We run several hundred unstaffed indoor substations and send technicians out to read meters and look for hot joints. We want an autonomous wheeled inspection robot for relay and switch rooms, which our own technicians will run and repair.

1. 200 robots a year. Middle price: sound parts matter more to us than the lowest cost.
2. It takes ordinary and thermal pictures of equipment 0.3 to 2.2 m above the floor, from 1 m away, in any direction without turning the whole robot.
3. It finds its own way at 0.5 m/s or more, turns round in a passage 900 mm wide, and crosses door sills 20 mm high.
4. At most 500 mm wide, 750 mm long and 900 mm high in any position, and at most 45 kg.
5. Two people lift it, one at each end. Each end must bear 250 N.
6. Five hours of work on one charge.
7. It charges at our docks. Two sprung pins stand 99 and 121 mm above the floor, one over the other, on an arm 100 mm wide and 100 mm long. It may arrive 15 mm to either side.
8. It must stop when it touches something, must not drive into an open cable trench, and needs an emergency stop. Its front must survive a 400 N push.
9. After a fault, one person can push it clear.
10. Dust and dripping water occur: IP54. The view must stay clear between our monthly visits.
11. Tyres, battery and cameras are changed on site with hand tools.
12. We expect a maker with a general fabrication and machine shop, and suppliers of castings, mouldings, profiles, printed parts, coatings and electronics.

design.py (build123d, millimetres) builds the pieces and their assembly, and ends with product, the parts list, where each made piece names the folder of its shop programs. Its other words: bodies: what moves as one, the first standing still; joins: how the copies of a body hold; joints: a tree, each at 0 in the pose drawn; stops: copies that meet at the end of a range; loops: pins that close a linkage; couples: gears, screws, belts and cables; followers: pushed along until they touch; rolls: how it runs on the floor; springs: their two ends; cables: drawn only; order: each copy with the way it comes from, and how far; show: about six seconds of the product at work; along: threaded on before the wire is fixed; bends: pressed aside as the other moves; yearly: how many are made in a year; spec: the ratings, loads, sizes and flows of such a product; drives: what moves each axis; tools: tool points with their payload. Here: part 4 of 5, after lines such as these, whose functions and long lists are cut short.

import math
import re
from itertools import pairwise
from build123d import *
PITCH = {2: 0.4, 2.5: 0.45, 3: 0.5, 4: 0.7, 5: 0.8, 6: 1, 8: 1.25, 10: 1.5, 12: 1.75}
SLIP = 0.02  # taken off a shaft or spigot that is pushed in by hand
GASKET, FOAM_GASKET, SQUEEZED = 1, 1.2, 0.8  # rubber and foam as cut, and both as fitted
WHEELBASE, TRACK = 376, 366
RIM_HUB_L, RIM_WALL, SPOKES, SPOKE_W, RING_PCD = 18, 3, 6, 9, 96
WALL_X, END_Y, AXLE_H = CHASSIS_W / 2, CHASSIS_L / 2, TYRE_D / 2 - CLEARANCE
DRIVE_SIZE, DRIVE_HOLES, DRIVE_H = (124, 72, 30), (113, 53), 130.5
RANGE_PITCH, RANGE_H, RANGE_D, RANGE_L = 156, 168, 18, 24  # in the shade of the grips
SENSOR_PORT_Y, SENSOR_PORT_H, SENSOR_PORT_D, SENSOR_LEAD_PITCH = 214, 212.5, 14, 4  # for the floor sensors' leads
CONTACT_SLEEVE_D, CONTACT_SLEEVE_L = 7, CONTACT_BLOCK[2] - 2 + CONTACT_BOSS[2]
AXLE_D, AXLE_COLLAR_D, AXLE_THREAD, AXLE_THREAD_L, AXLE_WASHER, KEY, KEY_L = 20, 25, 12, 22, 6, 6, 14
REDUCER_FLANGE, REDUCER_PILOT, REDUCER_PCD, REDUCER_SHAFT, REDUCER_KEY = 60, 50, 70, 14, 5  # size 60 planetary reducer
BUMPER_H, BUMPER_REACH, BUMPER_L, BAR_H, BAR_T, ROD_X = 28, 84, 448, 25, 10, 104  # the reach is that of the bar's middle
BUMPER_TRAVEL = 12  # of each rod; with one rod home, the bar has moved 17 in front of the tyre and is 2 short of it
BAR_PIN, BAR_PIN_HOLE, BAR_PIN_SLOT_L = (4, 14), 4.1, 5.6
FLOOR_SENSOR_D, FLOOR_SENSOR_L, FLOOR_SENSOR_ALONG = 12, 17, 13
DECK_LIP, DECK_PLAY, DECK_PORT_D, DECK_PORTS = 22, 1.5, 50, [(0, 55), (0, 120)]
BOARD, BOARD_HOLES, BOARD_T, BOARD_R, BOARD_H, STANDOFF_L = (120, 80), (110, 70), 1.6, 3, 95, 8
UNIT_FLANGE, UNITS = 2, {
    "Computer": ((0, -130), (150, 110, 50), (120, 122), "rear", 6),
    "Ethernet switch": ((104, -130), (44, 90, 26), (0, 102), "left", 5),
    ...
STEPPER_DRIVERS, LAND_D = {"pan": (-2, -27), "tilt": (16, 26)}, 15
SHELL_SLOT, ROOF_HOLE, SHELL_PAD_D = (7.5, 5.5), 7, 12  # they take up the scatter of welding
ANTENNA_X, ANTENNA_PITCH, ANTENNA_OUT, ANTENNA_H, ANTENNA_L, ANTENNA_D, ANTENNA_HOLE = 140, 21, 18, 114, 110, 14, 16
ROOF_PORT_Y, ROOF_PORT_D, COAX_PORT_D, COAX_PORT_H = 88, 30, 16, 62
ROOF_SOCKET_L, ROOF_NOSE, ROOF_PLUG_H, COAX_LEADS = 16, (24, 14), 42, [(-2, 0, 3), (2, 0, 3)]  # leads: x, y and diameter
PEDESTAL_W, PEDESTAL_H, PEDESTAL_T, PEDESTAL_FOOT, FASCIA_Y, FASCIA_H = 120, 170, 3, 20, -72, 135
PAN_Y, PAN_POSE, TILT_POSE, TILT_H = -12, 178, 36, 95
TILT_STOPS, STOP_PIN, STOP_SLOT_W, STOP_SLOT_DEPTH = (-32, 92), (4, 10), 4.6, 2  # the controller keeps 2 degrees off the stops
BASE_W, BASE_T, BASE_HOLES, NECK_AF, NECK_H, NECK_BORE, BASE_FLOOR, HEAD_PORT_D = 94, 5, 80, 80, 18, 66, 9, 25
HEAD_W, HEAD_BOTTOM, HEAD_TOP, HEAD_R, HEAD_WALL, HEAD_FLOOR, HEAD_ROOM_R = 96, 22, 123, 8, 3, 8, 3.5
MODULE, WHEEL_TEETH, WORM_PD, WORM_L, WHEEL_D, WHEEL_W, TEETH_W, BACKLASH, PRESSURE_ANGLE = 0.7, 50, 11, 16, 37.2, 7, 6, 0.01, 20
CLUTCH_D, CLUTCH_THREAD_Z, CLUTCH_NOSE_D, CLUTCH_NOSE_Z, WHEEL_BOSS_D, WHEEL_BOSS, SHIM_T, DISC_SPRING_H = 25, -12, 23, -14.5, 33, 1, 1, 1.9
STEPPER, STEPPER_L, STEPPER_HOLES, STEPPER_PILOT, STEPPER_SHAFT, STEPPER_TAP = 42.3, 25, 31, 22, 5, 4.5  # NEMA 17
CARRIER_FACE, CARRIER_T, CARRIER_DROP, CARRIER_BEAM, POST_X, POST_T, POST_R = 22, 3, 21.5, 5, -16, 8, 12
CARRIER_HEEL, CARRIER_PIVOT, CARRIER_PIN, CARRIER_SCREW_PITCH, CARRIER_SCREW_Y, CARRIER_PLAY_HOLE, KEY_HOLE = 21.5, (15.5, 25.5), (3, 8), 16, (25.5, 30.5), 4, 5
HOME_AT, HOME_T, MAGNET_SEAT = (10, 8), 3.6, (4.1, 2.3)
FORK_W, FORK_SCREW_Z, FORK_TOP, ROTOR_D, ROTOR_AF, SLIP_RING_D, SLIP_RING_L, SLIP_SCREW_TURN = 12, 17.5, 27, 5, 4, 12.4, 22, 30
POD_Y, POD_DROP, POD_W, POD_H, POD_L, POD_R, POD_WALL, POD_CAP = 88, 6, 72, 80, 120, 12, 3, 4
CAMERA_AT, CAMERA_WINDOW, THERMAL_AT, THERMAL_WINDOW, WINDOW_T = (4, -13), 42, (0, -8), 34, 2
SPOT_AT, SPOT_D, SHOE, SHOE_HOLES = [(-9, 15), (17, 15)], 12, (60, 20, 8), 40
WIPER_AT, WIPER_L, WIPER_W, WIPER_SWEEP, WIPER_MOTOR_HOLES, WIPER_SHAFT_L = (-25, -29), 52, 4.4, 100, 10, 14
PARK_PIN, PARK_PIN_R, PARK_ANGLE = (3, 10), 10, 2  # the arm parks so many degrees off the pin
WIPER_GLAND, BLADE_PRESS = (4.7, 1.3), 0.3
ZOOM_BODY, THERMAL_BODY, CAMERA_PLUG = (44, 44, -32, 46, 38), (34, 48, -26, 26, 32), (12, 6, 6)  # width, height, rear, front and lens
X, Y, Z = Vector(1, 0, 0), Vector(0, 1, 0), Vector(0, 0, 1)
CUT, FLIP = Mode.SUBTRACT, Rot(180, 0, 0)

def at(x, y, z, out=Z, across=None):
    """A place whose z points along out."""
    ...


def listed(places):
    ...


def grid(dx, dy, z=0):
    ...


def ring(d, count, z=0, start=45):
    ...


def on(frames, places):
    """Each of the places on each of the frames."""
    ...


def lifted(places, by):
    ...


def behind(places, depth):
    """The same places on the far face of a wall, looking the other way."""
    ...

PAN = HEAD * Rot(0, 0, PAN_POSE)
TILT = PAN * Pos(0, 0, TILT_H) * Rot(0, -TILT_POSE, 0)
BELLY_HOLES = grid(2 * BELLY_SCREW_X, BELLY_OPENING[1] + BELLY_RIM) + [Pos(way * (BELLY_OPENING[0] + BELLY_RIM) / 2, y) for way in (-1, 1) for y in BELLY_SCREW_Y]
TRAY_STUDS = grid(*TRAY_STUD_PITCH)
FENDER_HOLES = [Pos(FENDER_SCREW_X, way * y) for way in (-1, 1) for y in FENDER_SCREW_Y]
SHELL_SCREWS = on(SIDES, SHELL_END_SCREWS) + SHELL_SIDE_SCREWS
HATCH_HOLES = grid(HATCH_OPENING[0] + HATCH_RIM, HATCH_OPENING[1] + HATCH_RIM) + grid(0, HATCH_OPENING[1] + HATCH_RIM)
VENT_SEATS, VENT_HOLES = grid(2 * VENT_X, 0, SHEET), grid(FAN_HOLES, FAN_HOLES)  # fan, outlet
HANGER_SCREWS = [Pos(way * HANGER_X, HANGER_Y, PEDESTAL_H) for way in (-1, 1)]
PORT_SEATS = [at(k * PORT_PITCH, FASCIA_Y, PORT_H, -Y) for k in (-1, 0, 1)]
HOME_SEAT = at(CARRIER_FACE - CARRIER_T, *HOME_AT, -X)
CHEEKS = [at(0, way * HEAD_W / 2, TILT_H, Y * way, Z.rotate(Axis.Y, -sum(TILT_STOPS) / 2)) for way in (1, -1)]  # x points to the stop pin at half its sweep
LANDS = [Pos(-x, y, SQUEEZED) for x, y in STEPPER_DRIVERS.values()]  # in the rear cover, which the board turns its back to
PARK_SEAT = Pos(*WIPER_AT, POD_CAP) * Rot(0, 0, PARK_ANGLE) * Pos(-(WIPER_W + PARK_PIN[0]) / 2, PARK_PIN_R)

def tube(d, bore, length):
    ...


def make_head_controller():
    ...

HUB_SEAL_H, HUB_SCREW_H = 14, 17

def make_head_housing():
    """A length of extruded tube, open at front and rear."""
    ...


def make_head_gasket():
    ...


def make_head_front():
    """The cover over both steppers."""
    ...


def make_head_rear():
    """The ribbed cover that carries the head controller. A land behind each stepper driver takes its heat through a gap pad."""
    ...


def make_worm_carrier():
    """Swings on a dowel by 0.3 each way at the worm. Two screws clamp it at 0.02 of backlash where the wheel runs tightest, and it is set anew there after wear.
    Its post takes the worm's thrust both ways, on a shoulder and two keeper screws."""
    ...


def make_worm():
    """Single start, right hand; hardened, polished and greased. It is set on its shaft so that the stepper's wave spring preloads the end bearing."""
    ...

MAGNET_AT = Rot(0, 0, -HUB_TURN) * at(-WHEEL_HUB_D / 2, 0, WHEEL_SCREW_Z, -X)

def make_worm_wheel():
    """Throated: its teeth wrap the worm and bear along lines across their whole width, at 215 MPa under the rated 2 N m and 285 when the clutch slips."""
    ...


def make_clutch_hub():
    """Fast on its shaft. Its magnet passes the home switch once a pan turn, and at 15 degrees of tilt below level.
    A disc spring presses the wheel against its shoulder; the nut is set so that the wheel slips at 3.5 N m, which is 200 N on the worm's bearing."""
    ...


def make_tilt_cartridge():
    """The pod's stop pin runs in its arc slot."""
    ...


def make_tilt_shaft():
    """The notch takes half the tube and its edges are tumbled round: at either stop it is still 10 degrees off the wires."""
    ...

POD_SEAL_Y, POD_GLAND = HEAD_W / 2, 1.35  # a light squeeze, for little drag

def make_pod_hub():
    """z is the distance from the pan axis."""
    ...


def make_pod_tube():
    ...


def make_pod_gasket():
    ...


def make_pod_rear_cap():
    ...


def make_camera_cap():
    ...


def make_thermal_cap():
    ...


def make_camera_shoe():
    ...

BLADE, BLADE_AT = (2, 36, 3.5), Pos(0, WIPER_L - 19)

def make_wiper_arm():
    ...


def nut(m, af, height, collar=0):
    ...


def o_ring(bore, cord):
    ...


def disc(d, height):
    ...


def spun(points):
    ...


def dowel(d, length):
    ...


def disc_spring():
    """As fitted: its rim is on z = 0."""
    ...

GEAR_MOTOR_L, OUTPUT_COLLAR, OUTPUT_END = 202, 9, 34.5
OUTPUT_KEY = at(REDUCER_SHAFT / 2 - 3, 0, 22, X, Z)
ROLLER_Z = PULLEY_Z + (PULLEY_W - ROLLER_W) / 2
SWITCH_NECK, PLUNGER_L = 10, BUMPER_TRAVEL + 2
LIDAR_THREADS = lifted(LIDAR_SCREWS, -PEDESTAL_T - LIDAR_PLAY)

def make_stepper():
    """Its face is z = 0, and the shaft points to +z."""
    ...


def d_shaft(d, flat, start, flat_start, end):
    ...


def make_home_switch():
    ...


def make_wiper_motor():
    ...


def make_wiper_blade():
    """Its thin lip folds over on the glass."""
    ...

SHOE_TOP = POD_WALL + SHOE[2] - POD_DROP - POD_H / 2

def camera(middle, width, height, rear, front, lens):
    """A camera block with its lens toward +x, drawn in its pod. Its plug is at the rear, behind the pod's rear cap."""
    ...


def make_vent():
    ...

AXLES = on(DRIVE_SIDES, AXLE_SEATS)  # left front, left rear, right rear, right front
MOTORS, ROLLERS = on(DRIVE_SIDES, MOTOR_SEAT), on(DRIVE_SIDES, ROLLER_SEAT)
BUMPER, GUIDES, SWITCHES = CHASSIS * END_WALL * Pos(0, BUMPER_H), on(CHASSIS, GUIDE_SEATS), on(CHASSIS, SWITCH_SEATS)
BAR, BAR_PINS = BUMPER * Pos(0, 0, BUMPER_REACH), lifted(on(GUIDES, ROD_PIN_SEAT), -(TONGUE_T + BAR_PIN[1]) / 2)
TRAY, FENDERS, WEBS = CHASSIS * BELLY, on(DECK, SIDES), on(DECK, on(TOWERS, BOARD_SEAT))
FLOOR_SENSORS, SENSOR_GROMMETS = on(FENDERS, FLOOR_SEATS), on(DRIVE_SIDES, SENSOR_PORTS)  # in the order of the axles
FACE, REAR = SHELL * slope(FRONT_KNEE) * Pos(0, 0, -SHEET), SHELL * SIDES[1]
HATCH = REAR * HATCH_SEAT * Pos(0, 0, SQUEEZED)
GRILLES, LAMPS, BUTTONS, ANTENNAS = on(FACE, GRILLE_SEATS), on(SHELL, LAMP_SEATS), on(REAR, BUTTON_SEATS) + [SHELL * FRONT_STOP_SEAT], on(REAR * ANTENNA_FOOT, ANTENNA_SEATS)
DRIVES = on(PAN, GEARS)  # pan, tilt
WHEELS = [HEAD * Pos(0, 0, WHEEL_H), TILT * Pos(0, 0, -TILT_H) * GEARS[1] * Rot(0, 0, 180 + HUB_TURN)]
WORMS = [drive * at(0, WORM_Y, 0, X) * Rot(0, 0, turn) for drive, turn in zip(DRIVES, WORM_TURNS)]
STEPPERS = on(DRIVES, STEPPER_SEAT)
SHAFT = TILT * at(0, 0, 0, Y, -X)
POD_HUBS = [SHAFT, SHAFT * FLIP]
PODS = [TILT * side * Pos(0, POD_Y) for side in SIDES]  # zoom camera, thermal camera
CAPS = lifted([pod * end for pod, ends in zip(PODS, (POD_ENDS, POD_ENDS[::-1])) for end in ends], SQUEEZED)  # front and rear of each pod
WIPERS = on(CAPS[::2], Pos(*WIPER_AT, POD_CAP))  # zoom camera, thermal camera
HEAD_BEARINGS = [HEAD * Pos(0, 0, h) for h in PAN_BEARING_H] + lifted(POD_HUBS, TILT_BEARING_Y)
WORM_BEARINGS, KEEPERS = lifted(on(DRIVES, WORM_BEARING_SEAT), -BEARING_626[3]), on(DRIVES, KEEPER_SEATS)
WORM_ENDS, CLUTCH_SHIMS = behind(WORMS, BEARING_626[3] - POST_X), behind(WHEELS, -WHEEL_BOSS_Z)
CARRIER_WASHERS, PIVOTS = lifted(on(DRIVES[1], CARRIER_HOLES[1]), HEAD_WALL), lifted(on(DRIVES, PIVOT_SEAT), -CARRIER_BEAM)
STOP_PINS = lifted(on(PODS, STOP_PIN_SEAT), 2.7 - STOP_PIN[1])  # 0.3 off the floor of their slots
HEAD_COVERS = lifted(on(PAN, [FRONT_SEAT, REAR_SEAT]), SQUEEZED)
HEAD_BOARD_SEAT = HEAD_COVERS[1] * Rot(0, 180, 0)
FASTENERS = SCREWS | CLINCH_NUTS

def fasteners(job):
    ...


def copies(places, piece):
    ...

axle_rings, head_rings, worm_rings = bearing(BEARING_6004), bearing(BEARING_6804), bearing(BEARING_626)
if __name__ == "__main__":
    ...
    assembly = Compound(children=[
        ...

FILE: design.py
        PAN * Pos(0, 0, HUB_SEAL_H) * o_ring(NECK_BORE - 3.4 - 0.6, 2),  # Neck seal-1
        *copies(HEAD_BEARINGS, head_rings[0]),  # Head bearing inner
        *copies(HEAD_BEARINGS, head_rings[1]),  # Head bearing outer
        PAN * make_head_housing(),  # Head housing-1
        *copies(lifted(HEAD_COVERS, -(SQUEEZED + GASKET) / 2), make_head_gasket()),  # Head gasket
        HEAD_COVERS[0] * make_head_front(),  # Head front-1
        HEAD_COVERS[1] * make_head_rear(),  # Head rear-1
        HEAD_BOARD_SEAT * make_head_controller(),  # Head controller-1
        *copies(behind(on(HEAD_COVERS[1], LANDS), 0), disc(LAND_D, GASKET)),  # Thermal pad
        *copies(DRIVES, make_worm_carrier()),  # Worm carrier
        *copies(PIVOTS, dowel(*CARRIER_PIN)),  # Carrier pin
        *copies(CARRIER_WASHERS, tube(7, 3.2, 0.5)),  # Carrier washer
        *copies(STEPPERS, make_stepper()),  # Stepper
        *copies(on(WORMS, Pos(0, 0, CARRIER_FACE) * FLIP), d_shaft(STEPPER_SHAFT - SLIP, 2, -16, 3, 18)),  # Stepper shaft
        *copies(WORMS, make_worm()),  # Worm
        *copies(WORM_BEARINGS, worm_rings[0]),  # Worm bearing inner
        *copies(WORM_BEARINGS, worm_rings[1]),  # Worm bearing outer
        *copies(KEEPERS, tube(7, 3.2, 0.5)),  # Keeper washer
        *copies(WORM_ENDS, tube(9, 3.2, 0.8)),  # Worm washer
        *copies(WHEELS, make_clutch_hub()),  # Clutch hub
        *copies(WHEELS, make_worm_wheel()),  # Worm wheel
        *copies(CLUTCH_SHIMS, tube(36, CLUTCH_D + 0.1, SHIM_T)),  # Clutch shim
        *copies(lifted(CLUTCH_SHIMS, SHIM_T), disc_spring()),  # Disc spring
        *copies(lifted(CLUTCH_SHIMS, SHIM_T + DISC_SPRING_H), nut(CLUTCH_D, 30, 3.5)),  # Clutch nut
        *copies(lifted(on(WHEELS, MAGNET_AT), -MAGNET_SEAT[1]), disc(4, 2)),  # Home magnet
        *copies(on(DRIVES, HOME_SEAT), make_home_switch()),  # Home switch
        *copies(on(PAN, CHEEKS), make_tilt_cartridge()),  # Tilt cartridge

        SHAFT * make_tilt_shaft(),  # Tilt shaft-1
        *copies(POD_HUBS, make_pod_hub()),  # Pod hub
        *copies(lifted(POD_HUBS, POD_SEAL_Y), o_ring(29, 1.5)),  # Pod seal
        *copies(PODS, make_pod_tube()),  # Pod tube
        *copies(STOP_PINS, dowel(*STOP_PIN)),  # Stop pin
        *copies(lifted(CAPS, -(SQUEEZED + GASKET) / 2), make_pod_gasket()),  # Pod gasket
        CAPS[0] * make_camera_cap(),  # Camera cap-1
        CAPS[2] * make_thermal_cap(),  # Thermal cap-1
        *copies(CAPS[1::2], make_pod_rear_cap()),  # Pod rear cap
        *copies(on(PODS, at(0, POD_W / 2, 0, Y)), make_vent()),  # Pod vent
        *copies(lifted(PODS, SHOE_TOP - SHOE[2]), make_camera_shoe()),  # Camera shoe
        PODS[0] * camera(CAMERA_AT, *ZOOM_BODY),  # Zoom camera-1
        TILT * Pos(0, -POD_Y) * camera(THERMAL_AT, *THERMAL_BODY),  # Thermal camera-1
        CAPS[0] * Pos(*CAMERA_AT, POD_CAP - WINDOW_T) * disc(CAMERA_WINDOW, WINDOW_T),  # Camera window-1
        CAPS[2] * Pos(*THERMAL_AT, POD_CAP - WINDOW_T) * disc(THERMAL_WINDOW, WINDOW_T),  # Thermal window-1
        *copies([CAPS[0] * Pos(*p, POD_CAP) for p in SPOT_AT], spun([(0, -10), (3.9, -10), (3.9, -WINDOW_T), (SPOT_D / 2, -WINDOW_T), (SPOT_D / 2, 0), (0, 0)])),  # Spot lamp
        *copies(lifted(WIPERS, -POD_CAP), make_wiper_motor()),  # Wiper motor
        *copies(lifted(WIPERS, -POD_CAP), d_shaft(3, 1, -8, POD_CAP + 0.3, WIPER_SHAFT_L)),  # Wiper shaft
        *copies(lifted(WIPERS, -WIPER_GLAND[1] / 2), o_ring(2.8, 1)),  # Wiper seal
        *copies(WIPERS, make_wiper_arm()),  # Wiper arm
        *copies(on(WIPERS, BLADE_AT), make_wiper_blade()),  # Wiper blade
        *copies(lifted(on(CAPS[::2], PARK_SEAT), -POD_CAP), dowel(*PARK_PIN)),  # Park pin

        *fasteners("Drive screw"),  # Drive screw
        *fasteners("Grip screw"),  # Grip screw
        *fasteners("Block screw"),  # Block screw
        *fasteners("Contact screw"),  # Contact screw
        *fasteners("Arm screw"),  # Arm screw
        *fasteners("Housing screw"),  # Housing screw
        *fasteners("Reducer screw"),  # Reducer screw
        *fasteners("Plate screw"),  # Plate screw
        *fasteners("Post screw"),  # Post screw
        *fasteners("Pulley screw"),  # Pulley screw
        *fasteners("Rim screw"),  # Rim screw
        *fasteners("Strap screw"),  # Strap screw
        *fasteners("Belly screw"),  # Belly screw
        *fasteners("Deck screw"),  # Deck screw
        *fasteners("Fender screw"),  # Fender screw
        *fasteners("Cap screw"),  # Cap screw
        *fasteners("Tower screw"),  # Tower screw
        *fasteners("Unit screw"),  # Unit screw
        *fasteners("Board screw"),  # Board screw
        *fasteners("Shell screw"),  # Shell screw
        *fasteners("Speaker screw"),  # Speaker screw
        *fasteners("Fan screw"),  # Fan screw
        *fasteners("Outlet screw"),  # Outlet screw
        *fasteners("Hatch screw"),  # Hatch screw
        *fasteners("Bracket screw"),  # Bracket screw
        *fasteners("Foot screw"),  # Foot screw
        *fasteners("Lidar screw"),  # Lidar screw
        *fasteners("Hanger screw"),  # Hanger screw
        *fasteners("Base screw"),  # Base screw
        *fasteners("Shaft screw"),  # Shaft screw
        *fasteners("Hub screw"),  # Hub screw
        *fasteners("Pan carrier screw"),  # Pan carrier screw
        *fasteners("Tilt carrier screw"),  # Tilt carrier screw
        *fasteners("Stepper screw"),  # Stepper screw
        *fasteners("Home screw"),  # Home screw
        *fasteners("Keeper screw"),  # Keeper screw
        *fasteners("Worm end screw"),  # Worm end screw
        *fasteners("Fork screw"),  # Fork screw
        *fasteners("Slip ring screw"),  # Slip ring screw
        *fasteners("Worm set screw"),  # Worm set screw
        *fasteners("Wheel set screw"),  # Wheel set screw
        *fasteners("Pod set screw"),  # Pod set screw
        *fasteners("Cartridge screw"),  # Cartridge screw
        *fasteners("Front cover screw"),  # Front cover screw
        *fasteners("Rear cover screw"),  # Rear cover screw
        *fasteners("Head board screw"),  # Head board screw
        *fasteners("Pod hub screw"),  # Pod hub screw
        *fasteners("Camera screw"),  # Camera screw
        *fasteners("Pod screw"),  # Pod screw
        *fasteners("Wiper screw"),  # Wiper screw
        *fasteners("Pan nut"),  # Pan nut
        *fasteners("Belly nut"),  # Belly nut
        *fasteners("Strap nut"),  # Strap nut
        *fasteners("Tab nut"),  # Tab nut
        *fasteners("Housing nut"),  # Housing nut
        *fasteners("Fender nut"),  # Fender nut
        *fasteners("Cap nut"),  # Cap nut
        *fasteners("Deck nut"),  # Deck nut
        *fasteners("Unit nut"),  # Unit nut
        *fasteners("Tower nut"),  # Tower nut
        *fasteners("Bracket nut"),  # Bracket nut
        *fasteners("Hatch nut"),  # Hatch nut
        *fasteners("Outlet nut"),  # Outlet nut
        *fasteners("Base nut"),  # Base nut
    ])


# ---------------------------------------------------------------- product
def point(place, x=0, y=0, z=0):
    return [round(v, 3) for v in (place * Pos(x, y, z)).position]


def way(place, x=0, y=0, z=1):
    """A vector of that place, in the robot's frame."""
    return [round(v, 5) for v in (place * Pos(x, y, z)).position - place.position]


def named(name, count=1, batch=0):
    """The names of one batch of copies."""
    return [f"{name}-{batch * count + k + 1}" for k in range(count)]


def each(job):
    return named(job, len(FASTENERS[job][1]))


def batch(index, *names, **counts):
    """One copy of each name, and so many of each keyword, for the wheel, side or pod of that index."""
    return [f"{name}-{index + 1}" for name in names] + [c for name, count in counts.items() for c in named(name.replace("_", " "), count, index)]


def made(name, material, finish, **more):
    return {name: {"folder": name.lower().replace(" ", "_"), "material": material, "finish": finish, **more}}


def bought(name, what, finish=None, grams=None, material=None, threads=None, **more):
    extras = {"finish": finish, "grams": grams, "material": material, "threads": threads}
    return {name: {"bought": what, **{key: value for key, value in extras.items() if value}, **more}}


def thread(places, d, length, male=False, pitch=None):
    return [{"male": male, "d": d, "pitch": pitch or PITCH[d], "from": point(p), "to": point(p, z=-length)} for p in listed(places)]


def put(names, place=Location(), travel=300, along=(0, 0, 1)):
    return {"put": listed(names), "from": way(place, *along), "travel": travel}


def lead_in(names, place, *moves):
    return {"put": listed(names), "path": [way(place, *move) for move in moves]}


def fit(job, count=None, index=0, clear=2):
    """Steps that drive in a batch of screws or press in clinch nuts, one for each direction."""
    standard, places = FASTENERS[job]
    count, steps = count or len(places), {}
    travel = int(standard.partition("x")[2] or 2) + clear
    for name, place in zip(named(job, count, index), places[index * count:]):
        steps.setdefault(tuple(way(place)), put([], place, travel))["put"].append(name)
    return list(steps.values())


def group(name, steps, place=Location(), travel=300, along=(0, 0, 1)):
    return [{"group": name, "steps": steps}, put("@" + name, place, travel, along)]


def first(*names):
    return {"put": list(names)}


BACKWARD, HERE = (0, 0, -1), Location()
AL, BENT_AL, EXTRUDED, STEEL, STAINLESS = "aluminium 6061-T6", "aluminium 5052-H32", "aluminium 6063-T6", "mild steel S235", "stainless steel 303"
WHITE, BLACK, BARE = "white paint", "black paint", "aluminium"
SIDE_NAMES, WHEEL_NAMES, AXIS_NAMES = ("left", "right"), ("left front wheel", "left rear wheel", "right rear wheel", "right front wheel"), ("pan", "tilt")
GEAR_MOTOR = "brushless servo gear motor 24 V 200 W 3000 rpm, 40:1 planetary, with brake and encoder"
STEPPER_NAME, WIPER_MOTOR = "stepper motor NEMA 17 x 25, 1.8 deg, 1.4 A, 0.18 N m", "micro gear motor 5 V 0.5 W, 298:1, with encoder"
LIDAR, SLIP_RING = "laser scanner, 220 deg in use, 24 V 8 W, Ethernet", "capsule slip ring 12.4 mm, 14 ways, 2 A"
PLUNGER_SWITCH, ROLLER = "plunger switch, normally closed, opens within 1 mm of its 14 mm travel, 24 V 3 A", "belt tension roller 70 x 24 on a ball bearing, M10 stud"
UNIT_NAMES = {
    "Computer": ("fanless computer 24 V 25 W", 850), "Ethernet switch": ("Ethernet switch, 4 ports, 24 V 3 W", 130),
    "Audio amplifier": ("audio amplifier 24 V 2 x 3 W with microphone input", 60), "Inertial sensor": ("inertial sensor 5 V 0.3 W, serial", 25),
    "Radio": ("wireless client 24 V 5 W, two antenna ports", 160), "Contactor": ("DC contactor, two poles of 25 A, coil 24 V 2 W", 150),
    "Safety relay": ("safety relay 24 V 2 W, two channels, manual reset, two 6 A safety contacts", 150),
    "Fuse block": ("fuse block 32 V 60 A with blade fuses of 20, 20 and 7.5 A", 70), "Converter": ("DC converter, 18 to 36 V in with 50 V surges, regulated 24 V 6 A out", 130),
}

pieces = (
    made("Chassis pan", STEEL, BLACK) | made("Chassis side", STEEL, BLACK) | made("Switch bracket", STEEL, BLACK) | made("Guide doubler", STEEL, BLACK)
    | made("Belly plate", BENT_AL, BLACK) | made("Belly gasket", "foam", "black foam") | made("Battery stop", BENT_AL, BLACK)
    | made("Battery strap", BENT_AL, BARE) | made("Battery pad", "foam", "black foam") | made("Lifting grip", AL, WHITE)
    | made("Contact block", "acetal (POM)", "black plastic") | made("Charging contact", "copper", "nickel")
    | made("Bumper guide", AL, BLACK) | made("Bumper spring", "spring steel", "steel") | made("Switch arm", STEEL, "zinc steel")
    | made("Bumper rod", "free-cutting steel 11SMnPb30", "blackened steel") | made("Bumper bar", AL, BLACK) | made("Bumper nose", "rubber EPDM", "black rubber")
    | made("Axle housing", AL, BLACK) | made("Stub axle", "steel C45", "blackened steel") | made("Bearing spacer", "free-cutting steel 11SMnPb30", "blackened steel")
    | made("Axle pulley", AL, BARE) | made("Pulley flange", AL, BARE) | made("Motor pulley", AL, BARE) | made("Motor plate", AL, BARE) | made("Motor post", AL, BARE) | made("Slot cover", STEEL, "zinc steel")
    | made("Wheel rim", AL, BARE) | made("Rim ring", BENT_AL, BLACK)
    | made("Deck", BENT_AL, WHITE) | made("Fender", BENT_AL, WHITE) | made("Fender cap", BENT_AL, WHITE) | made("Tower wall", BENT_AL, BARE) | made("Corner seal", "foam", "black foam")
    | made("Power board", "FR4", "green plastic") | made("Base controller", "FR4", "green plastic") | made("Head controller", "FR4", "green plastic")
    | made("Shell hood", BENT_AL, WHITE) | made("Shell front", BENT_AL, WHITE) | made("Shell rear", BENT_AL, WHITE) | made("Face panel", BENT_AL, WHITE)
    | made("Grille", AL, WHITE) | made("Microphone rosette", AL, WHITE) | made("Antenna bracket", BENT_AL, WHITE)
    | made("Rear hatch", BENT_AL, WHITE) | made("Hatch gasket", "foam", "black foam") | made("Filter mat", "foam", "black foam")
    | made("Pedestal left", BENT_AL, WHITE) | made("Pedestal right", BENT_AL, WHITE) | made("Pedestal top", BENT_AL, WHITE)
    | made("Pan base", AL, WHITE) | made("Pan shaft", STAINLESS, "stainless steel") | made("Pan sleeve", STAINLESS, "stainless steel") | made("Pan hub", AL, WHITE) | made("Slip ring fork", BENT_AL, BARE)
    | made("Head housing", EXTRUDED, WHITE) | made("Head front", AL, WHITE) | made("Head rear", AL, WHITE) | made("Head gasket", "rubber EPDM", "grey rubber")
    | made("Worm carrier", AL, BARE) | made("Worm", "case-hardening steel 16MnCr5", "steel") | made("Worm wheel", "phosphor bronze", "bronze")
    | made("Clutch hub", STAINLESS, "stainless steel", threads=thread(at(0, 0, CLUTCH_THREAD_Z, -Z), CLUTCH_D, 7, True, 1.5))
    | made("Tilt cartridge", AL, BARE) | made("Tilt shaft", STAINLESS, "stainless steel") | made("Pod hub", AL, BARE)
    | made("Pod tube", EXTRUDED, WHITE) | made("Pod gasket", "rubber EPDM", "grey rubber") | made("Camera cap", BENT_AL, WHITE) | made("Thermal cap", BENT_AL, WHITE) | made("Pod rear cap", BENT_AL, WHITE)
    | made("Camera shoe", AL, BARE) | made("Wiper arm", "PA12", "black plastic")

    | {job: {"bought": standard, "finish": "blackened steel" if job == "Shell screw" else "stainless steel"} for job, (standard, _) in FASTENERS.items()}
    | bought("Terminal nut", "ISO4032 M4") | bought("Guide nut", "ISO4035 M12x1") | bought("Switch nut", "ISO4035 M10x0.75") | bought("Standoff", f"STANDOFF M3x{STANDOFF_L}")
    | bought("Axle washer", "heavy washer DIN 7349 13 x 30 x 6", "zinc steel", 27, "steel") | bought("Axle nut", "ISO7040 M12") | bought("Roller nut", "ISO7040 M10")
    | bought("Axle bearing inner", "BEARING 6004") | bought("Axle bearing outer", "BEARING 6004") | bought("Head bearing inner", "BEARING 6804") | bought("Head bearing outer", "BEARING 6804")
    | bought("Worm bearing inner", "BEARING 626") | bought("Worm bearing outer", "BEARING 626")
    # Soft and greased: harder rings would stall the steppers
    | bought("Neck seal", "O-ring 62 x 2, NBR 50 Shore A", "black rubber", 0.8, "rubber NBR") | bought("Pod seal", "O-ring 29 x 1.5, NBR 50 Shore A", "black rubber", 0.2, "rubber NBR")
    | bought("Wiper seal", "ORING 2.8x1") | bought("Home magnet", "MAGNET 4x2")
    | bought("Belly washer", "ISO7089 M4") | bought("Hatch washer", "ISO7089 M4") | bought("Keeper washer", "ISO7089 M3")
    | bought("Terminal washer", "ISO7089 M4") | bought("Carrier washer", "ISO7089 M3") | bought("Carrier pin", "ISO2338 {}x{}".format(*CARRIER_PIN)) | bought("Stop pin", "ISO2338 {}x{}".format(*STOP_PIN))
    | bought("Bar pin", "ISO2338 {}x{}".format(*BAR_PIN)) | bought("Park pin", "ISO2338 {}x{}".format(*PARK_PIN))
    | bought("Arm washer", "wide washer DIN 9021 4.3 x 12 x 1", "zinc steel", 0.8, "steel") | bought("Thermal pad", f"thermal gap pad {LAND_D} x {GASKET}, 6 W/mK", "grey rubber", 0.5, "silicone")
    | bought("Contact sleeve", f"spacer sleeve 4.3 x {CONTACT_SLEEVE_D} x {CONTACT_SLEEVE_L}", "nickel", 3.5, "brass") | bought("Tray stud", "self-clinching keyhole stud, 4 neck, 8 head", "stainless steel", 1, "steel")
    | bought("Shell pad", f"self-adhesive rubber washer 4.5 x {SHELL_PAD_D} x {DECK_PLAY}", "black rubber", 0.2, "rubber EPDM")
    | bought("Worm washer", "wide washer DIN 9021 3.2 x 9 x 0.8", "stainless steel", 0.3, "steel") | bought("Lock washer", "wedge lock washer 5.4 x 9 x 1.8", "zinc steel", 0.5, "steel")
    | bought("Clutch shim", "shim DIN 988 25 x 36 x 1", "steel", 4, "steel") | bought("Disc spring", "conical spring washer 25.6 x 36 x 1.5, 2.2 high when free", "blackened steel", 6, "spring steel")
    | bought("Clutch nut", "thin locknut M25 x 1.5, 30 across flats", "nickel", 8, "brass", thread(Pos(0, 0, 3.5), CLUTCH_D, 3.5, pitch=1.5))
    | bought("Ring terminal", "crimp ring terminal M4, 2.5 mm2", "tin", 1, "copper") | bought("Edge grommet", "grommet strip for 2 mm sheet", "black rubber", 2, "rubber EPDM")
    | bought("Shell seal", "self-adhesive closed-cell foam strip 6 x 6", "black foam", 8, "foam")
    | bought("Louvre", "louvred filter frame for a 60 fan, IP54 with its mat", "white plastic", 20, "ABS")
    | bought("Lip seal", "radial shaft seal 25 x 42 x 7", "black rubber", 12, "rubber NBR")
    | bought("Axle key", f"parallel key DIN 6885 A 6 x 6 x {KEY_L}", "steel", 4, "steel C45") | bought("Motor key", "parallel key DIN 6885 A 5 x 5 x 20", "steel", 4, "steel C45")
    | bought("Pulley washer", "wide washer 5.3 x 20 x 1.2", "zinc steel", 3, "steel")
    | bought("Ring nut", "locknut KM4, M20 x 1", "steel", 19, "steel", thread(Pos(0, 0, 6), 20, 6, pitch=1))
    | bought("Panel nut", "panel nut M22 x 1", "black plastic", 2, "PA6", thread(Pos(0, 0, 4), 22, 4, pitch=1))
    | bought("Antenna nut", "bulkhead nut M16 x 1", "nickel", 4, "brass", thread(Pos(0, 0, 3.5), 16, 3.5, pitch=1))
    | bought("Deck grommet", "grommet for a 50 hole", "black rubber", 4, "rubber EPDM") | bought("Coax grommet", "split grommet for a 16 hole", "black rubber", 1, "rubber EPDM")
    | bought("Sensor grommet", f"split grommet for a {SENSOR_PORT_D} hole", "black rubber", 1, "rubber EPDM")

    | bought("Roof socket", "keyed circular bulkhead socket, 24 poles of 5 A, shielded, IP67, M30 x 1.5", "black plastic", 22, "PA6-GF30", thread(HERE, ROOF_PORT_D, ROOF_SOCKET_L, True, 1.5) + thread(Pos(0, 0, ROOF_NOSE[1]), ROOF_NOSE[0], 10, True, 1.5))
    | bought("Roof plug", "keyed circular cable plug, 24 crimp pins of 5 A, shielded, IP67", "black plastic", 26, "PA6-GF30", thread(Pos(0, 0, ROOF_NOSE[1]), ROOF_NOSE[0], 10, pitch=1.5))
    | bought("Roof nut", "bulkhead nut M30 x 1.5", "black plastic", 2, "PA6", thread(Pos(0, 0, 4), ROOF_PORT_D, 4, pitch=1.5))
    | bought("Range sensor", "ultrasonic range sensor M18 x 1, 0.1 to 2 m, 60 deg, 24 V 0.5 W, CAN in and out", "black plastic", 16, "PBT-GF30", thread(HERE, RANGE_D, RANGE_L, True, 1))
    | bought("Floor sensor", "optical time-of-flight distance sensor M12 x 1, 50 to 800 mm, beam of 2 deg, 10 ms, IP67, 24 V 0.4 W, CAN in and out", "black plastic", 6, "PBT-GF30", thread(HERE, FLOOR_SENSOR_D, FLOOR_SENSOR_L, True, 1))
    | bought("Range sensor nut", "sensor nut M18 x 1", "black plastic", 1, "PA6", thread(Pos(0, 0, 4), RANGE_D, 4, pitch=1))
    | bought("Floor sensor nut", "sensor nut M12 x 1", "black plastic", 0.6, "PA6", thread(Pos(0, 0, 4), FLOOR_SENSOR_D, 4, pitch=1))
    | bought("Tyre", "foam-filled diamond-tread tyre 9 x 2.50-4", "black rubber", 640, "rubber NR")
    | bought("Belt", "toothed belt HTD 1040-8M-20", "black rubber", 115, "rubber CR")
    | bought("Roller stud", ROLLER, "zinc steel", 60, "steel", thread(Pos(0, 0, 15), 10, 15, male=True)) | bought("Tension roller", ROLLER, "black plastic", 110, "PA6")
    | bought("Gear motor", GEAR_MOTOR, "dark grey paint", 2150, "aluminium", thread(ring(REDUCER_PCD, 4), 5, 10))
    | bought("Gear motor output", GEAR_MOTOR, "steel", 80, "steel", thread(Pos(0, 0, OUTPUT_END), 5, 13))
    | bought("Servo drive", "servo drive 24 V 10 A, 20 A peak, 20 to 50 V bus, CAN, with logic supply, forward enable input, brake output, and a brake release input that feeds the brake even when the drive has no supply", "dark grey paint", 280, "aluminium", thread(behind(grid(*DRIVE_HOLES), 0), 4, 8))
    | bought("Battery", "lithium iron phosphate battery 25.6 V 20 Ah, 50 A, with protection board, fuse, thermistor, charge counter on CAN, and a blocking diode in its charge port", "blue plastic", 4700, "ABS")
    | bought("Bumper switch", PLUNGER_SWITCH, "black plastic", 14, "PA6", thread(Pos(0, 0, SWITCH_NECK), 10, SWITCH_NECK, True, 0.75)) | bought("Switch plunger", PLUNGER_SWITCH, "red plastic", 1, "PA6")
    | {name: bought(name, what, "dark grey paint", grams, "aluminium")[name] for name, (what, grams) in UNIT_NAMES.items()}
    | bought("Speaker", "splash-proof loudspeaker 46 mm, 8 ohm 3 W", "black plastic", 35, "ABS") | bought("Microphone", "splash-proof electret microphone capsule 9.7 x 5", "aluminium", 1, "aluminium")
    | bought("Air probe", "temperature and humidity probe 5 V, I2C", "grey plastic", 4, "PC")
    | bought("Lamp", "green LED dome lamp 24 V 1 W, 22 mm mount", "#35e05c plastic", 28, "PC", thread(HERE, 22, 16, True, 1))
    | bought("Stop button", "latching emergency stop button, 22 mm mount, 2 NC, 24 V 6 A", "red plastic", 50, "PA6", thread(HERE, 22, 16, True, 1))
    | bought("Main switch", "rotary main switch, 22 mm mount, 32 V 50 A", "black plastic", 50, "PA6", thread(HERE, 22, 16, True, 1))
    | bought("Reset button", "push button, 22 mm mount, 1 NO, 24 V 3 A", "blue plastic", 18, "PA6", thread(HERE, 22, 16, True, 1))
    | bought("Release button", "push button, 22 mm mount, 1 NO, 24 V 3 A", "black plastic", 18, "PA6", thread(HERE, 22, 16, True, 1))
    | bought("Release socket", "two-pole socket with screw cap, 22 mm mount, IP67, 24 V 5 A", "black plastic", 25, "PA6", thread(HERE, 22, 16, True, 1))
    | bought("Fan", "fan 60 x 15, 24 V 1.5 W", "black plastic", 35, "PBT-GF30", thread(lifted(VENT_HOLES, 15), 4, 15))
    | bought("Antenna", f"glass-fibre rod antenna 2.4 and 5 GHz, {ANTENNA_L} long, on a spring base, bulkhead mount", "#3c4044 plastic", 40, "glass fibre", thread(HERE, 16, 14, True, 1))
    | bought("Lidar", LIDAR, "#9aa39c paint", 1020, "aluminium", thread(lifted(HANGER_SCREWS, -PEDESTAL_T), 3, 7) + thread(LIDAR_THREADS, 5, 9) + thread(lifted(PORT_SEATS, -PEDESTAL_T), 16, 10, pitch=1.5))
    | bought("Lidar window", LIDAR, "#0c0d10 plastic", 80, "PC") | bought("Lidar port", "M12 bulkhead socket with screw cap, M16 x 1.5", "nickel", 35, "brass", thread(HERE, 16, 11, True, 1.5))
    | bought("Slip ring", SLIP_RING, "black plastic", 7, "PA6") | bought("Slip ring rotor", SLIP_RING, "brass", 2, "brass")
    | bought("Stepper", STEPPER_NAME, "dark grey paint", 140, "steel", thread(grid(STEPPER_HOLES, STEPPER_HOLES), 3, STEPPER_TAP)) | bought("Stepper shaft", STEPPER_NAME, "steel", 6, "steel")
    | bought("Home switch", "Hall switch 3.3 V, flat, screw mount", "black plastic", 1, "PA6")
    | bought("Zoom camera", "zoom block camera 1080p, 10 x, 12 V 3.5 W, Ethernet", "dark grey paint", 170, "aluminium", thread(behind(grid(SHOE_HOLES, 0, SHOE_TOP), 0), 3, 6))
    | bought("Thermal camera", "thermal camera core 384 x 288, 12 V 1.5 W, Ethernet", "dark grey paint", 140, "aluminium", thread(behind(grid(SHOE_HOLES, 0, SHOE_TOP), 0), 3, 6))
    | bought("Camera window", "coated glass window 42 x 2", "clear", 7, "glass") | bought("Thermal window", "germanium window 34 x 2, diamond-like carbon outside", "#26282e plastic", 10, "glass")
    | bought("Spot lamp", "white LED spot 12 mm, 6 V 0.5 W", "#595d60 plastic", 2, "PC")
    | bought("Wiper motor", WIPER_MOTOR, "steel", 11, "steel", thread(grid(0, WIPER_MOTOR_HOLES), 2, 5)) | bought("Wiper shaft", WIPER_MOTOR, "steel", 1, "steel")
    | bought("Wiper blade", "wiper rubber, 36 long", "black rubber", 0.3, "rubber EPDM")
    | bought("Pod vent", "pressure vent plug M8 x 1", "black plastic", 1, "PA6", thread(HERE, 8, 6, True, 1))
)

bodies = {"chassis": ["Chassis pan-1"]}
for i, wheel in enumerate(WHEEL_NAMES):
    bodies[wheel] = batch(i, "Stub axle", "Bearing spacer", "Axle pulley", "Pulley flange", "Wheel rim", "Rim ring", "Tyre", Axle_bearing_inner=2, Axle_key=2, Axle_washer=2, Axle_nut=2, Rim_screw=SPOKES)
for i, side in enumerate(SIDE_NAMES):
    bodies[f"{side} motor"] = batch(i, "Gear motor output", "Motor key", "Motor pulley", "Pulley washer", "Lock washer", "Pulley screw")
    bodies[f"{side} roller"] = batch(i, "Tension roller")
    bodies[f"rod {i + 1}"] = batch(i, "Bumper rod", "Bar pin", "Switch arm", "Arm washer", "Arm screw")
    bodies[f"plunger {i + 1}"] = batch(i, "Switch plunger")
    bodies[f"{AXIS_NAMES[i]} worm"] = batch(i, "Worm", "Stepper shaft", "Worm set screw", "Worm bearing inner", "Worm washer", "Worm end screw")
bodies["bumper"] = batch(0, "Bumper bar", "Bumper nose")
bodies["pan"] = (batch(0, "Head housing", "Head front", "Head rear", "Head controller", "Pan hub", "Neck seal", "Slip ring rotor", "Slip ring fork", Head_bearing_outer=4, Worm_carrier=2, Stepper=2, Worm_bearing_outer=2, Home_switch=2, Tilt_cartridge=2,
                       Head_gasket=2, Thermal_pad=2, Keeper_washer=4, Carrier_pin=2, Carrier_washer=2)
                 + [c for job in ("Hub", "Pan carrier", "Tilt carrier", "Stepper", "Keeper", "Home", "Fork", "Cartridge", "Front cover", "Rear cover", "Head board") for c in each(job + " screw")])
bodies["tilt"] = (batch(0, "Tilt shaft", "Camera cap", "Thermal cap", "Zoom camera", "Thermal camera", "Camera window", "Thermal window",
                        Pod_hub=2, Pod_seal=2, Pod_tube=2, Pod_gasket=4, Pod_rear_cap=2, Pod_vent=2, Camera_shoe=2, Spot_lamp=2, Stop_pin=2, Wiper_motor=2, Wiper_seal=2, Park_pin=2)
                  + batch(1, "Clutch hub", "Worm wheel", "Clutch shim", "Disc spring", "Clutch nut", "Home magnet", "Wheel set screw", Head_bearing_inner=2)
                  + [c for job in ("Pod set", "Pod hub", "Camera", "Pod", "Wiper") for c in each(job + " screw")])
for i in range(2):
    bodies[f"wiper {i + 1}"] = batch(i, "Wiper shaft", "Wiper arm", "Wiper blade")


def joined(how, hosts, guests):
    """Guests shared out evenly among their hosts."""
    hosts, guests = listed(hosts), listed(guests)
    return [[guest, hosts[k * len(hosts) // len(guests)], how] for k, guest in enumerate(guests)]


joins = [
    # Closed MIG seams round the chassis and stitches inside it; TIG seams on the aluminium, ground flush on shell and pedestal
    *joined("weld", "Chassis pan-1", batch(0, "Switch bracket", Chassis_side=2, Guide_doubler=2)), *joined("weld", "Belly plate-1", named("Battery stop", 2)),
    *joined("weld", "Shell hood-1", ["Shell front-1", "Shell rear-1"]), *joined("weld", "Shell front-1", "Face panel-1"),
    *joined("weld", "Pedestal top-1", ["Pedestal left-1", "Pedestal right-1"]),
    *joined("press", "Chassis pan-1", each("Pan nut") + each("Belly nut")), *joined("press", "Belly plate-1", each("Strap nut") + named("Tray stud", len(TRAY_STUDS))), *joined("press", "Rear hatch-1", each("Outlet nut")),
    *joined("press", named("Chassis side", 2), each("Tab nut")), *joined("press", named("Chassis side", 2), each("Housing nut")),
    *joined("press", named("Fender", 2), each("Fender nut")), *joined("press", named("Fender", 2), each("Cap nut")), *joined("press", "Deck-1", each("Deck nut") + each("Unit nut")),
    *joined("press", named("Tower wall", 2), each("Tower nut")), *joined("press", named("Tower wall", 2), named("Standoff", 8)),
    *joined("press", "Shell rear-1", each("Bracket nut") + each("Hatch nut")), *joined("press", "Pedestal top-1", each("Base nut")),
    *joined("press", named("Axle housing", 4), named("Axle bearing outer", 8)), *joined("press", named("Stub axle", 4), named("Axle bearing inner", 8)),
    *joined("press", named("Axle housing", 4), named("Lip seal", 4)), *joined("press", named("Wheel rim", 4), named("Tyre", 4)),
    *joined("press", "Pan hub-1", named("Head bearing outer", 2)), *joined("press", named("Tilt cartridge", 2), named("Head bearing outer", 2, 1)),
    *joined("press", named("Worm carrier", 2), named("Worm bearing outer", 2)), *joined("press", named("Worm", 2), named("Worm bearing inner", 2)),
    *joined("press", named("Worm carrier", 2), named("Carrier pin", 2)), *joined("press", named("Pod hub", 2), named("Stop pin", 2)),
    *joined("press", named("Bumper rod", 2), named("Bar pin", 2)), *joined("press", ["Camera cap-1", "Thermal cap-1"], named("Park pin", 2)),
    *joined("glue", "Bumper bar-1", "Bumper nose-1"), *joined("glue", "Head rear-1", named("Thermal pad", 2)),
    *joined("glue", "Battery strap-1", "Battery pad-1"), *joined("glue", "Face panel-1", ["Microphone rosette-1", "Air probe-1"]), *joined("glue", "Microphone rosette-1", "Microphone-1"),
    *joined("glue", named("Clutch hub", 2), named("Home magnet", 2)),
    *joined("glue", named("Wiper arm", 2), named("Wiper shaft", 2)), *joined("glue", named("Wiper arm", 2), named("Wiper blade", 2)),
    *joined("glue", "Deck-1", batch(0, "Chassis pan", Chassis_side=2, Corner_seal=4, Shell_pad=len(SHELL_SCREWS))), *joined("glue", "Shell hood-1", "Shell seal-1"),
    *joined("glue", "Belly plate-1", ["Belly gasket-1", *named("Belly washer", len(BELLY_HOLES))]), *joined("glue", "Rear hatch-1", ["Hatch gasket-1", *named("Hatch washer", len(HATCH_HOLES))]),
    *joined("glue", "Camera cap-1", batch(0, "Camera window", Spot_lamp=2)), *joined("glue", "Thermal cap-1", "Thermal window-1"),
]


def joint(name, carrier, place, along=(0, 0, 1), kind="hinge", **more):
    return {"name": name, "type": kind, "on": carrier, "moves": name, "at": point(place), "axis": way(place, *along), **more}


TILT_RANGE = [stop - TILT_POSE for stop in TILT_STOPS]
BAR_SWING = round(math.degrees(math.atan(BUMPER_TRAVEL / (2 * ROD_X))), 2)
joints = [
    *[joint(wheel, "chassis", Pos(point(axle, z=TRACK / 2 - WALL_X)), (1, 0, 0)) for wheel, axle in zip(WHEEL_NAMES, AXLES)],
    *[joint(f"{side} motor", "chassis", Pos(point(motor)), (1, 0, 0)) for side, motor in zip(SIDE_NAMES, MOTORS)],
    *[joint(f"{side} roller", "chassis", Pos(point(roller, z=ROLLER_Z)), (1, 0, 0)) for side, roller in zip(SIDE_NAMES, ROLLERS)],
    *[joint(f"rod {i + 1}", "chassis", guide, BACKWARD, "slide", range=[0, BUMPER_TRAVEL]) for i, guide in enumerate(GUIDES)],
    joint("bumper", "rod 1", BAR * Pos(-ROD_X, 0), (0, 1, 0), range=[-BAR_SWING, BAR_SWING]),
    *[joint(f"plunger {i + 1}", "chassis", switch, BACKWARD, "slide", range=[0, BUMPER_TRAVEL + 1]) for i, switch in enumerate(SWITCHES)],
    joint("pan", "chassis", PAN * Pos(0, 0, HEAD_BOTTOM)),
    joint("tilt", "pan", TILT, (0, -1, 0), range=TILT_RANGE),
    *[joint(f"{axis} worm", "pan", worm) for axis, worm in zip(AXIS_NAMES, WORMS)],
    *[joint(f"wiper {i + 1}", "tilt", wiper, BACKWARD, range=[-PARK_ANGLE, WIPER_SWEEP]) for i, wiper in enumerate(WIPERS)],
]

couples = [{"follows": f"{axis} worm", "drive": axis, "ratio": -WHEEL_TEETH, "between": batch(i, "Worm", "Worm wheel")} for i, axis in enumerate(AXIS_NAMES)]
for i, side in enumerate(SIDE_NAMES):
    near, far, belt = f"Axle pulley-{2 * i + 1}", f"Axle pulley-{2 * i + 2}", {"drive": WHEEL_NAMES[2 * i], "belt": f"Belt-{i + 1}"}
    couples += [{"follows": WHEEL_NAMES[2 * i + 1], "between": [far, near], **belt}, {"follows": f"{side} motor", "between": [f"Motor pulley-{i + 1}", near], **belt},
                {"follows": f"{side} roller", "between": [f"Tension roller-{i + 1}", near], "crossed": True, **belt}]


def axle_steps(i):
    axle, (inboard, outboard) = AXLES[i], zip(named("Axle bearing inner", 2, i), named("Axle bearing outer", 2, i))
    return [*group(f"axle {i + 1}", [first(f"Axle housing-{i + 1}"), put(list(outboard), axle, 30), put(f"Lip seal-{i + 1}", axle, 15), put(f"Stub axle-{i + 1}", axle, 110),
                                    put(f"Bearing spacer-{i + 1}", axle, 90, BACKWARD), put(list(inboard), axle, 70, BACKWARD),
                                    *[put(key, axle, 40, (1, 0, 0)) for key in named("Axle key", 2, i)]], axle, 70),
            *fit("Housing screw", 4, i),
            *[lead_in(name, axle, (0, 0, -reach), (0, 60 * (-1) ** i, 0), (-250, 0, 0))
              for name, reach in ((f"Axle pulley-{i + 1}", 57), (f"Pulley flange-{i + 1}", 30), (f"Axle washer-{2 * i + 1}", 30), (f"Axle nut-{2 * i + 1}", 30))]]


def wheel_steps(i):
    axle = AXLES[i]
    return [*group(f"wheel {i + 1}", [first(f"Wheel rim-{i + 1}"), put(f"Tyre-{i + 1}", axle, 70, BACKWARD), put(f"Rim ring-{i + 1}", axle, 20, BACKWARD), *fit("Rim screw", SPOKES, i)], axle, 80),
            put(f"Axle washer-{2 * i + 2}", axle, 30), put(f"Axle nut-{2 * i + 2}", axle, 30)]


def motor_steps(i):
    motor = MOTORS[i]
    steps = [first(*batch(i, "Gear motor", "Gear motor output")), put(f"Motor plate-{i + 1}", motor, 50), *fit("Reducer screw", 4, i), put(named("Motor post", 3, i), motor, 20), *fit("Plate screw", 3, i),
             put(f"Motor key-{i + 1}", motor * OUTPUT_KEY, 15), put(f"Motor pulley-{i + 1}", motor, 40), *[put(name, motor, 20) for name in batch(i, "Pulley washer", "Lock washer")], *fit("Pulley screw", 1, i)]
    # The belt is endless: it is looped over the pulleys while the loose motor unit is drawn back from the wall
    return [*group(f"motor {i + 1}", steps), {"put": [f"Belt-{i + 1}"], "in_place": "wound"}, *fit("Post screw", 3, i),
            put(batch(i, "Roller stud", "Tension roller"), ROLLERS[i], 45, BACKWARD), *[put(name, ROLLERS[i], 20) for name in batch(i, "Slot cover", "Roller nut")]]


def worm_steps(i):
    drive = DRIVES[i]
    motor = [first(*batch(i, "Stepper", "Stepper shaft")), put(f"Worm-{i + 1}", drive, 30, (-1, 0, 0)), *fit("Worm set screw", 1, i)]
    carrier = [first(f"Worm carrier-{i + 1}"), put(batch(i, "Worm bearing inner", "Worm bearing outer"), drive, 50, (1, 0, 0)),
               put(named("Keeper washer", 2, i), drive, 5, (1, 0, 0)), *fit("Keeper screw", 2, i), *group(f"stepper {i + 1}", motor, drive, 50, (1, 0, 0)),
               *fit("Stepper screw", 4, i), put(f"Worm washer-{i + 1}", WORM_ENDS[i], 10), *fit("Worm end screw", 1, i), put(f"Home switch-{i + 1}", drive, 10, (-1, 0, 0)), *fit("Home screw", 1, i)]
    return [{"group": f"worm drive {i + 1}", "steps": carrier}, lead_in(f"@worm drive {i + 1}", PAN, (0, 0, 3), (70, 0, 0)), put(f"Carrier pin-{i + 1}", PIVOTS[i], 16)]


def wheel_group(i):
    stack = [put(name, CLUTCH_SHIMS[i], 20) for name in batch(i, "Worm wheel", "Clutch shim", "Disc spring", "Clutch nut")]
    return {"group": f"worm wheel {i + 1}", "steps": [first(f"Clutch hub-{i + 1}"), put(f"Home magnet-{i + 1}", WHEELS[i] * MAGNET_AT, 10), *stack]}


def rings(number):
    return [f"Head bearing inner-{number}", f"Head bearing outer-{number}"]


def pod_steps(i):
    pod, cap = PODS[i], CAPS[2 * i]
    hub = [first(f"Pod hub-{i + 1}"), put(f"Pod seal-{i + 1}", POD_HUBS[i], 10, BACKWARD)]
    tube_steps = [first(f"Pod tube-{i + 1}"), {"group": f"pod hub {i + 1}", "steps": hub}, lead_in(f"@pod hub {i + 1}", pod, (0, 40, 0), (0, 0, -POD_DROP), (100, 0, 0)),
                  *fit("Pod hub screw", 4, i), put(f"Stop pin-{i + 1}", STOP_PINS[i], 12), put(f"Pod vent-{i + 1}", pod, 15, (0, 1, 0))]
    plate, glass = ("Thermal cap-1", ["Thermal window-1"]) if i else ("Camera cap-1", batch(0, "Camera window", Spot_lamp=2))
    face = [first(plate), put(f"Park pin-{i + 1}", cap, 12), put(glass, cap, 15), put(batch(i, "Wiper motor", "Wiper shaft"), cap, 20, BACKWARD), *fit("Wiper screw", 2, i), put(f"Wiper seal-{i + 1}", cap, 10),
            *group(f"wiper {i + 1}", [first(f"Wiper arm-{i + 1}"), put(f"Wiper blade-{i + 1}", cap, 10, BACKWARD)], cap, 15)]
    return [*group(f"pod {i + 1}", tube_steps, pod, 40, (0, 1, 0)), *fit("Pod set screw", 1, i),
            put(f"Camera shoe-{i + 1}", cap, 100), put(("Zoom camera-1", "Thermal camera-1")[i], cap, 110), *fit("Camera screw", 2, i),
            put(f"Pod gasket-{2 * i + 1}", cap, 10), *group(f"pod face {i + 1}", face, cap, 40),
            *[put(name, cap, 10, BACKWARD) for name in (f"Pod gasket-{2 * i + 2}", f"Pod rear cap-{i + 1}")], *fit("Pod screw", 8, i)]


def fender_steps(i):
    caps = [put(cap, FENDERS[i], 10, (0, y, 0)) for cap, y in zip(named("Fender cap", 2, i), (-1, 1))]
    sensors = [step for k in (2 * i, 2 * i + 1) for step in (put(f"Floor sensor-{k + 1}", FLOOR_SENSORS[k], 20), put(f"Floor sensor nut-{k + 1}", FLOOR_SENSORS[k], 16, BACKWARD))]
    steps = [first(f"Fender-{i + 1}"), *fit("Fender nut", len(FENDER_HOLES), i), *fit("Cap nut", 4, i), *sensors, *caps, *fit("Cap screw", 4, i)]
    return [put(named("Sensor grommet", 2, i), FENDERS[i], 10, (1, 0, 0)), *group(f"fender {i + 1}", steps, FENDERS[i], 100, (1, 0, 0))]


def both(steps):
    return [step for i in range(2) for step in steps(i)]


hub_steps = [first("Pan hub-1"), put(rings(1), travel=15, along=BACKWARD), put("Pan sleeve-1", travel=25), put(rings(2), travel=15), put("Neck seal-1", travel=12, along=BACKWARD)]
housing_steps = [
    first("Head housing-1"), *worm_steps(0), *group("pan hub", hub_steps, travel=30, along=BACKWARD), *fit("Hub screw"), *fit("Pan carrier screw"),
    wheel_group(0), lead_in("@worm wheel 1", PAN, (0, -9, 0), (-60, 0, 0)), *worm_steps(1), put(named("Carrier washer", 2), CARRIER_WASHERS[0], 5), *fit("Tilt carrier screw"),
]


def cartridge_steps(i):
    return group(f"cartridge {i + 1}", [first(f"Tilt cartridge-{i + 1}"), put(rings(3 + i), POD_HUBS[i], 20)], POD_HUBS[i], 20)


# One arm holds each worm wheel against its worm while the other feeds the shaft through it; then the mesh is set and the carrier clamped.
# The pods' leads are laid through the tilt shaft before the cameras go in, and plugged at both ends before the rear caps and covers go on.
head_steps = [
    *group("pan base", [first("Pan base-1"), put("Pan shaft-1", travel=80, along=BACKWARD), *fit("Shaft screw")], travel=30), *fit("Base screw"),
    *group("head housing", housing_steps, travel=80),
    lead_in("Ring nut-1", PAN, (0, 0, 25), (-60, 0, 0)), *fit("Wheel set screw", 1, 0), lead_in(batch(0, "Slip ring", "Slip ring rotor"), PAN, (0, 0, SLIP_RING_L + 3), (-60, 0, 0)),
    *fit("Slip ring screw", clear=8), lead_in("Slip ring fork-1", PAN, (-12, 0, 0), (0, 0, 3), (-50, 0, 0)), *fit("Fork screw"),
    wheel_group(1), lead_in("@worm wheel 2", PAN, (0, 0, 2.7), (-2.7, 0, 0), (0, 10, 0), (0, 0, 2.7), (0, 14, 0), (-60, 0, 0)),
    *cartridge_steps(1), put("Tilt shaft-1", SHAFT, 130, BACKWARD), *fit("Wheel set screw", 1, 1), *cartridge_steps(0), *fit("Cartridge screw"),
    *both(pod_steps),
    *[put(gasket, seat, 70) for gasket, seat in zip(named("Head gasket", 2), HEAD_COVERS)], put("Head front-1", HEAD_COVERS[0], 70), *fit("Front cover screw"),
    *group("head rear", [first("Head rear-1"), put(named("Thermal pad", 2), HEAD_BOARD_SEAT, 10), put("Head controller-1", HEAD_BOARD_SEAT, 10), *fit("Head board screw")], HEAD_COVERS[1], 70), *fit("Rear cover screw"),
]
deck_steps = [
    first("Deck-1"), *fit("Deck nut"), *fit("Unit nut"), *[put(pad, seat, 5) for pad, seat in zip(named("Shell pad", len(SHELL_SCREWS)), SHELL_SCREWS)],
    put(named("Deck grommet", 2), travel=10), put(named("Corner seal", 4), travel=30),
    *both(lambda i: group(f"tower {i + 1}", [first(f"Tower wall-{i + 1}"), *fit("Tower nut", 6, i), put(named("Edge grommet", 2, i), WEBS[i], 10), put(named("Standoff", 4, i), WEBS[i], 12, BACKWARD),
                                            put(("Power board-1", "Base controller-1")[i], WEBS[i], 40), *fit("Board screw", 4, i)], travel=30)), *fit("Tower screw"),
    put([f"{name}-1" for name in UNITS], travel=200), *fit("Unit screw"),
]
shell_steps = [
    first("Shell hood-1"), *group("shell front", [first("Shell front-1"), put("Face panel-1", FACE, 20, BACKWARD)], travel=60, along=(0, -1, 0)), put("Shell rear-1", travel=60, along=(0, 1, 0)), *fit("Bracket nut"), *fit("Hatch nut"),
    put("Shell seal-1", travel=25, along=BACKWARD),
    put(named("Grille", 2), FACE, 15), put(named("Speaker", 2), FACE, 25, BACKWARD), *fit("Speaker screw"),
    put("Microphone rosette-1", FACE, 12), put(batch(0, "Microphone", "Air probe"), FACE, 25, BACKWARD),
    *[step for k, (name, seat) in enumerate(zip(named("Lamp", 2) + batch(0, "Stop button", "Main switch", "Reset button", "Release button", "Release socket") + ["Stop button-2"], LAMPS + BUTTONS)) for step in (put(name, seat, 50), put(f"Panel nut-{k + 1}", seat, 45, BACKWARD))],
    put("Coax grommet-1", travel=10, along=(0, 1, 0)), put("Roof socket-1", travel=20), put("Roof nut-1", travel=20, along=BACKWARD),
    put("Antenna bracket-1", travel=20, along=(0, 1, 0)), *fit("Bracket screw"), put(named("Antenna", 2), travel=20), put(named("Antenna nut", 2), travel=16, along=BACKWARD),
]
hatch_steps = [
    first("Rear hatch-1"), *fit("Outlet nut"), put("Hatch gasket-1", HATCH, 10, BACKWARD), put(named("Hatch washer", len(HATCH_HOLES)), HATCH, 10, BACKWARD),
    put("Fan-1", HATCH, 20, BACKWARD), put(named("Filter mat", 2), HATCH, 10), put(named("Louvre", 2), HATCH, 15), *fit("Fan screw"), *fit("Outlet screw"),
]
belly_steps = [
    first("Belly plate-1"), *fit("Strap nut"), put(named("Tray stud", len(TRAY_STUDS)), travel=5), put(named("Battery stop", 2), travel=20), put("Belly gasket-1", travel=20), put(named("Belly washer", len(BELLY_HOLES)), travel=10),
    put("Battery-1", travel=30), *group("strap", [first("Battery strap-1"), put("Battery pad-1", travel=140, along=BACKWARD)], travel=150), *fit("Strap screw"),
]
# The head is built on the empty pedestal, whose open front and foot let its leads be laid and crimped into the roof plug.
pedestal_steps = [
    first("Pedestal top-1"), put("Pedestal left-1", travel=20, along=(1, 0, 0)), put("Pedestal right-1", travel=20, along=(-1, 0, 0)), *fit("Base nut"), *head_steps,
    put(batch(0, "Lidar", "Lidar window"), travel=180, along=BACKWARD), *fit("Lidar screw"), *fit("Hanger screw"), put(named("Lidar port", 3), travel=20, along=(0, -1, 0)),
]
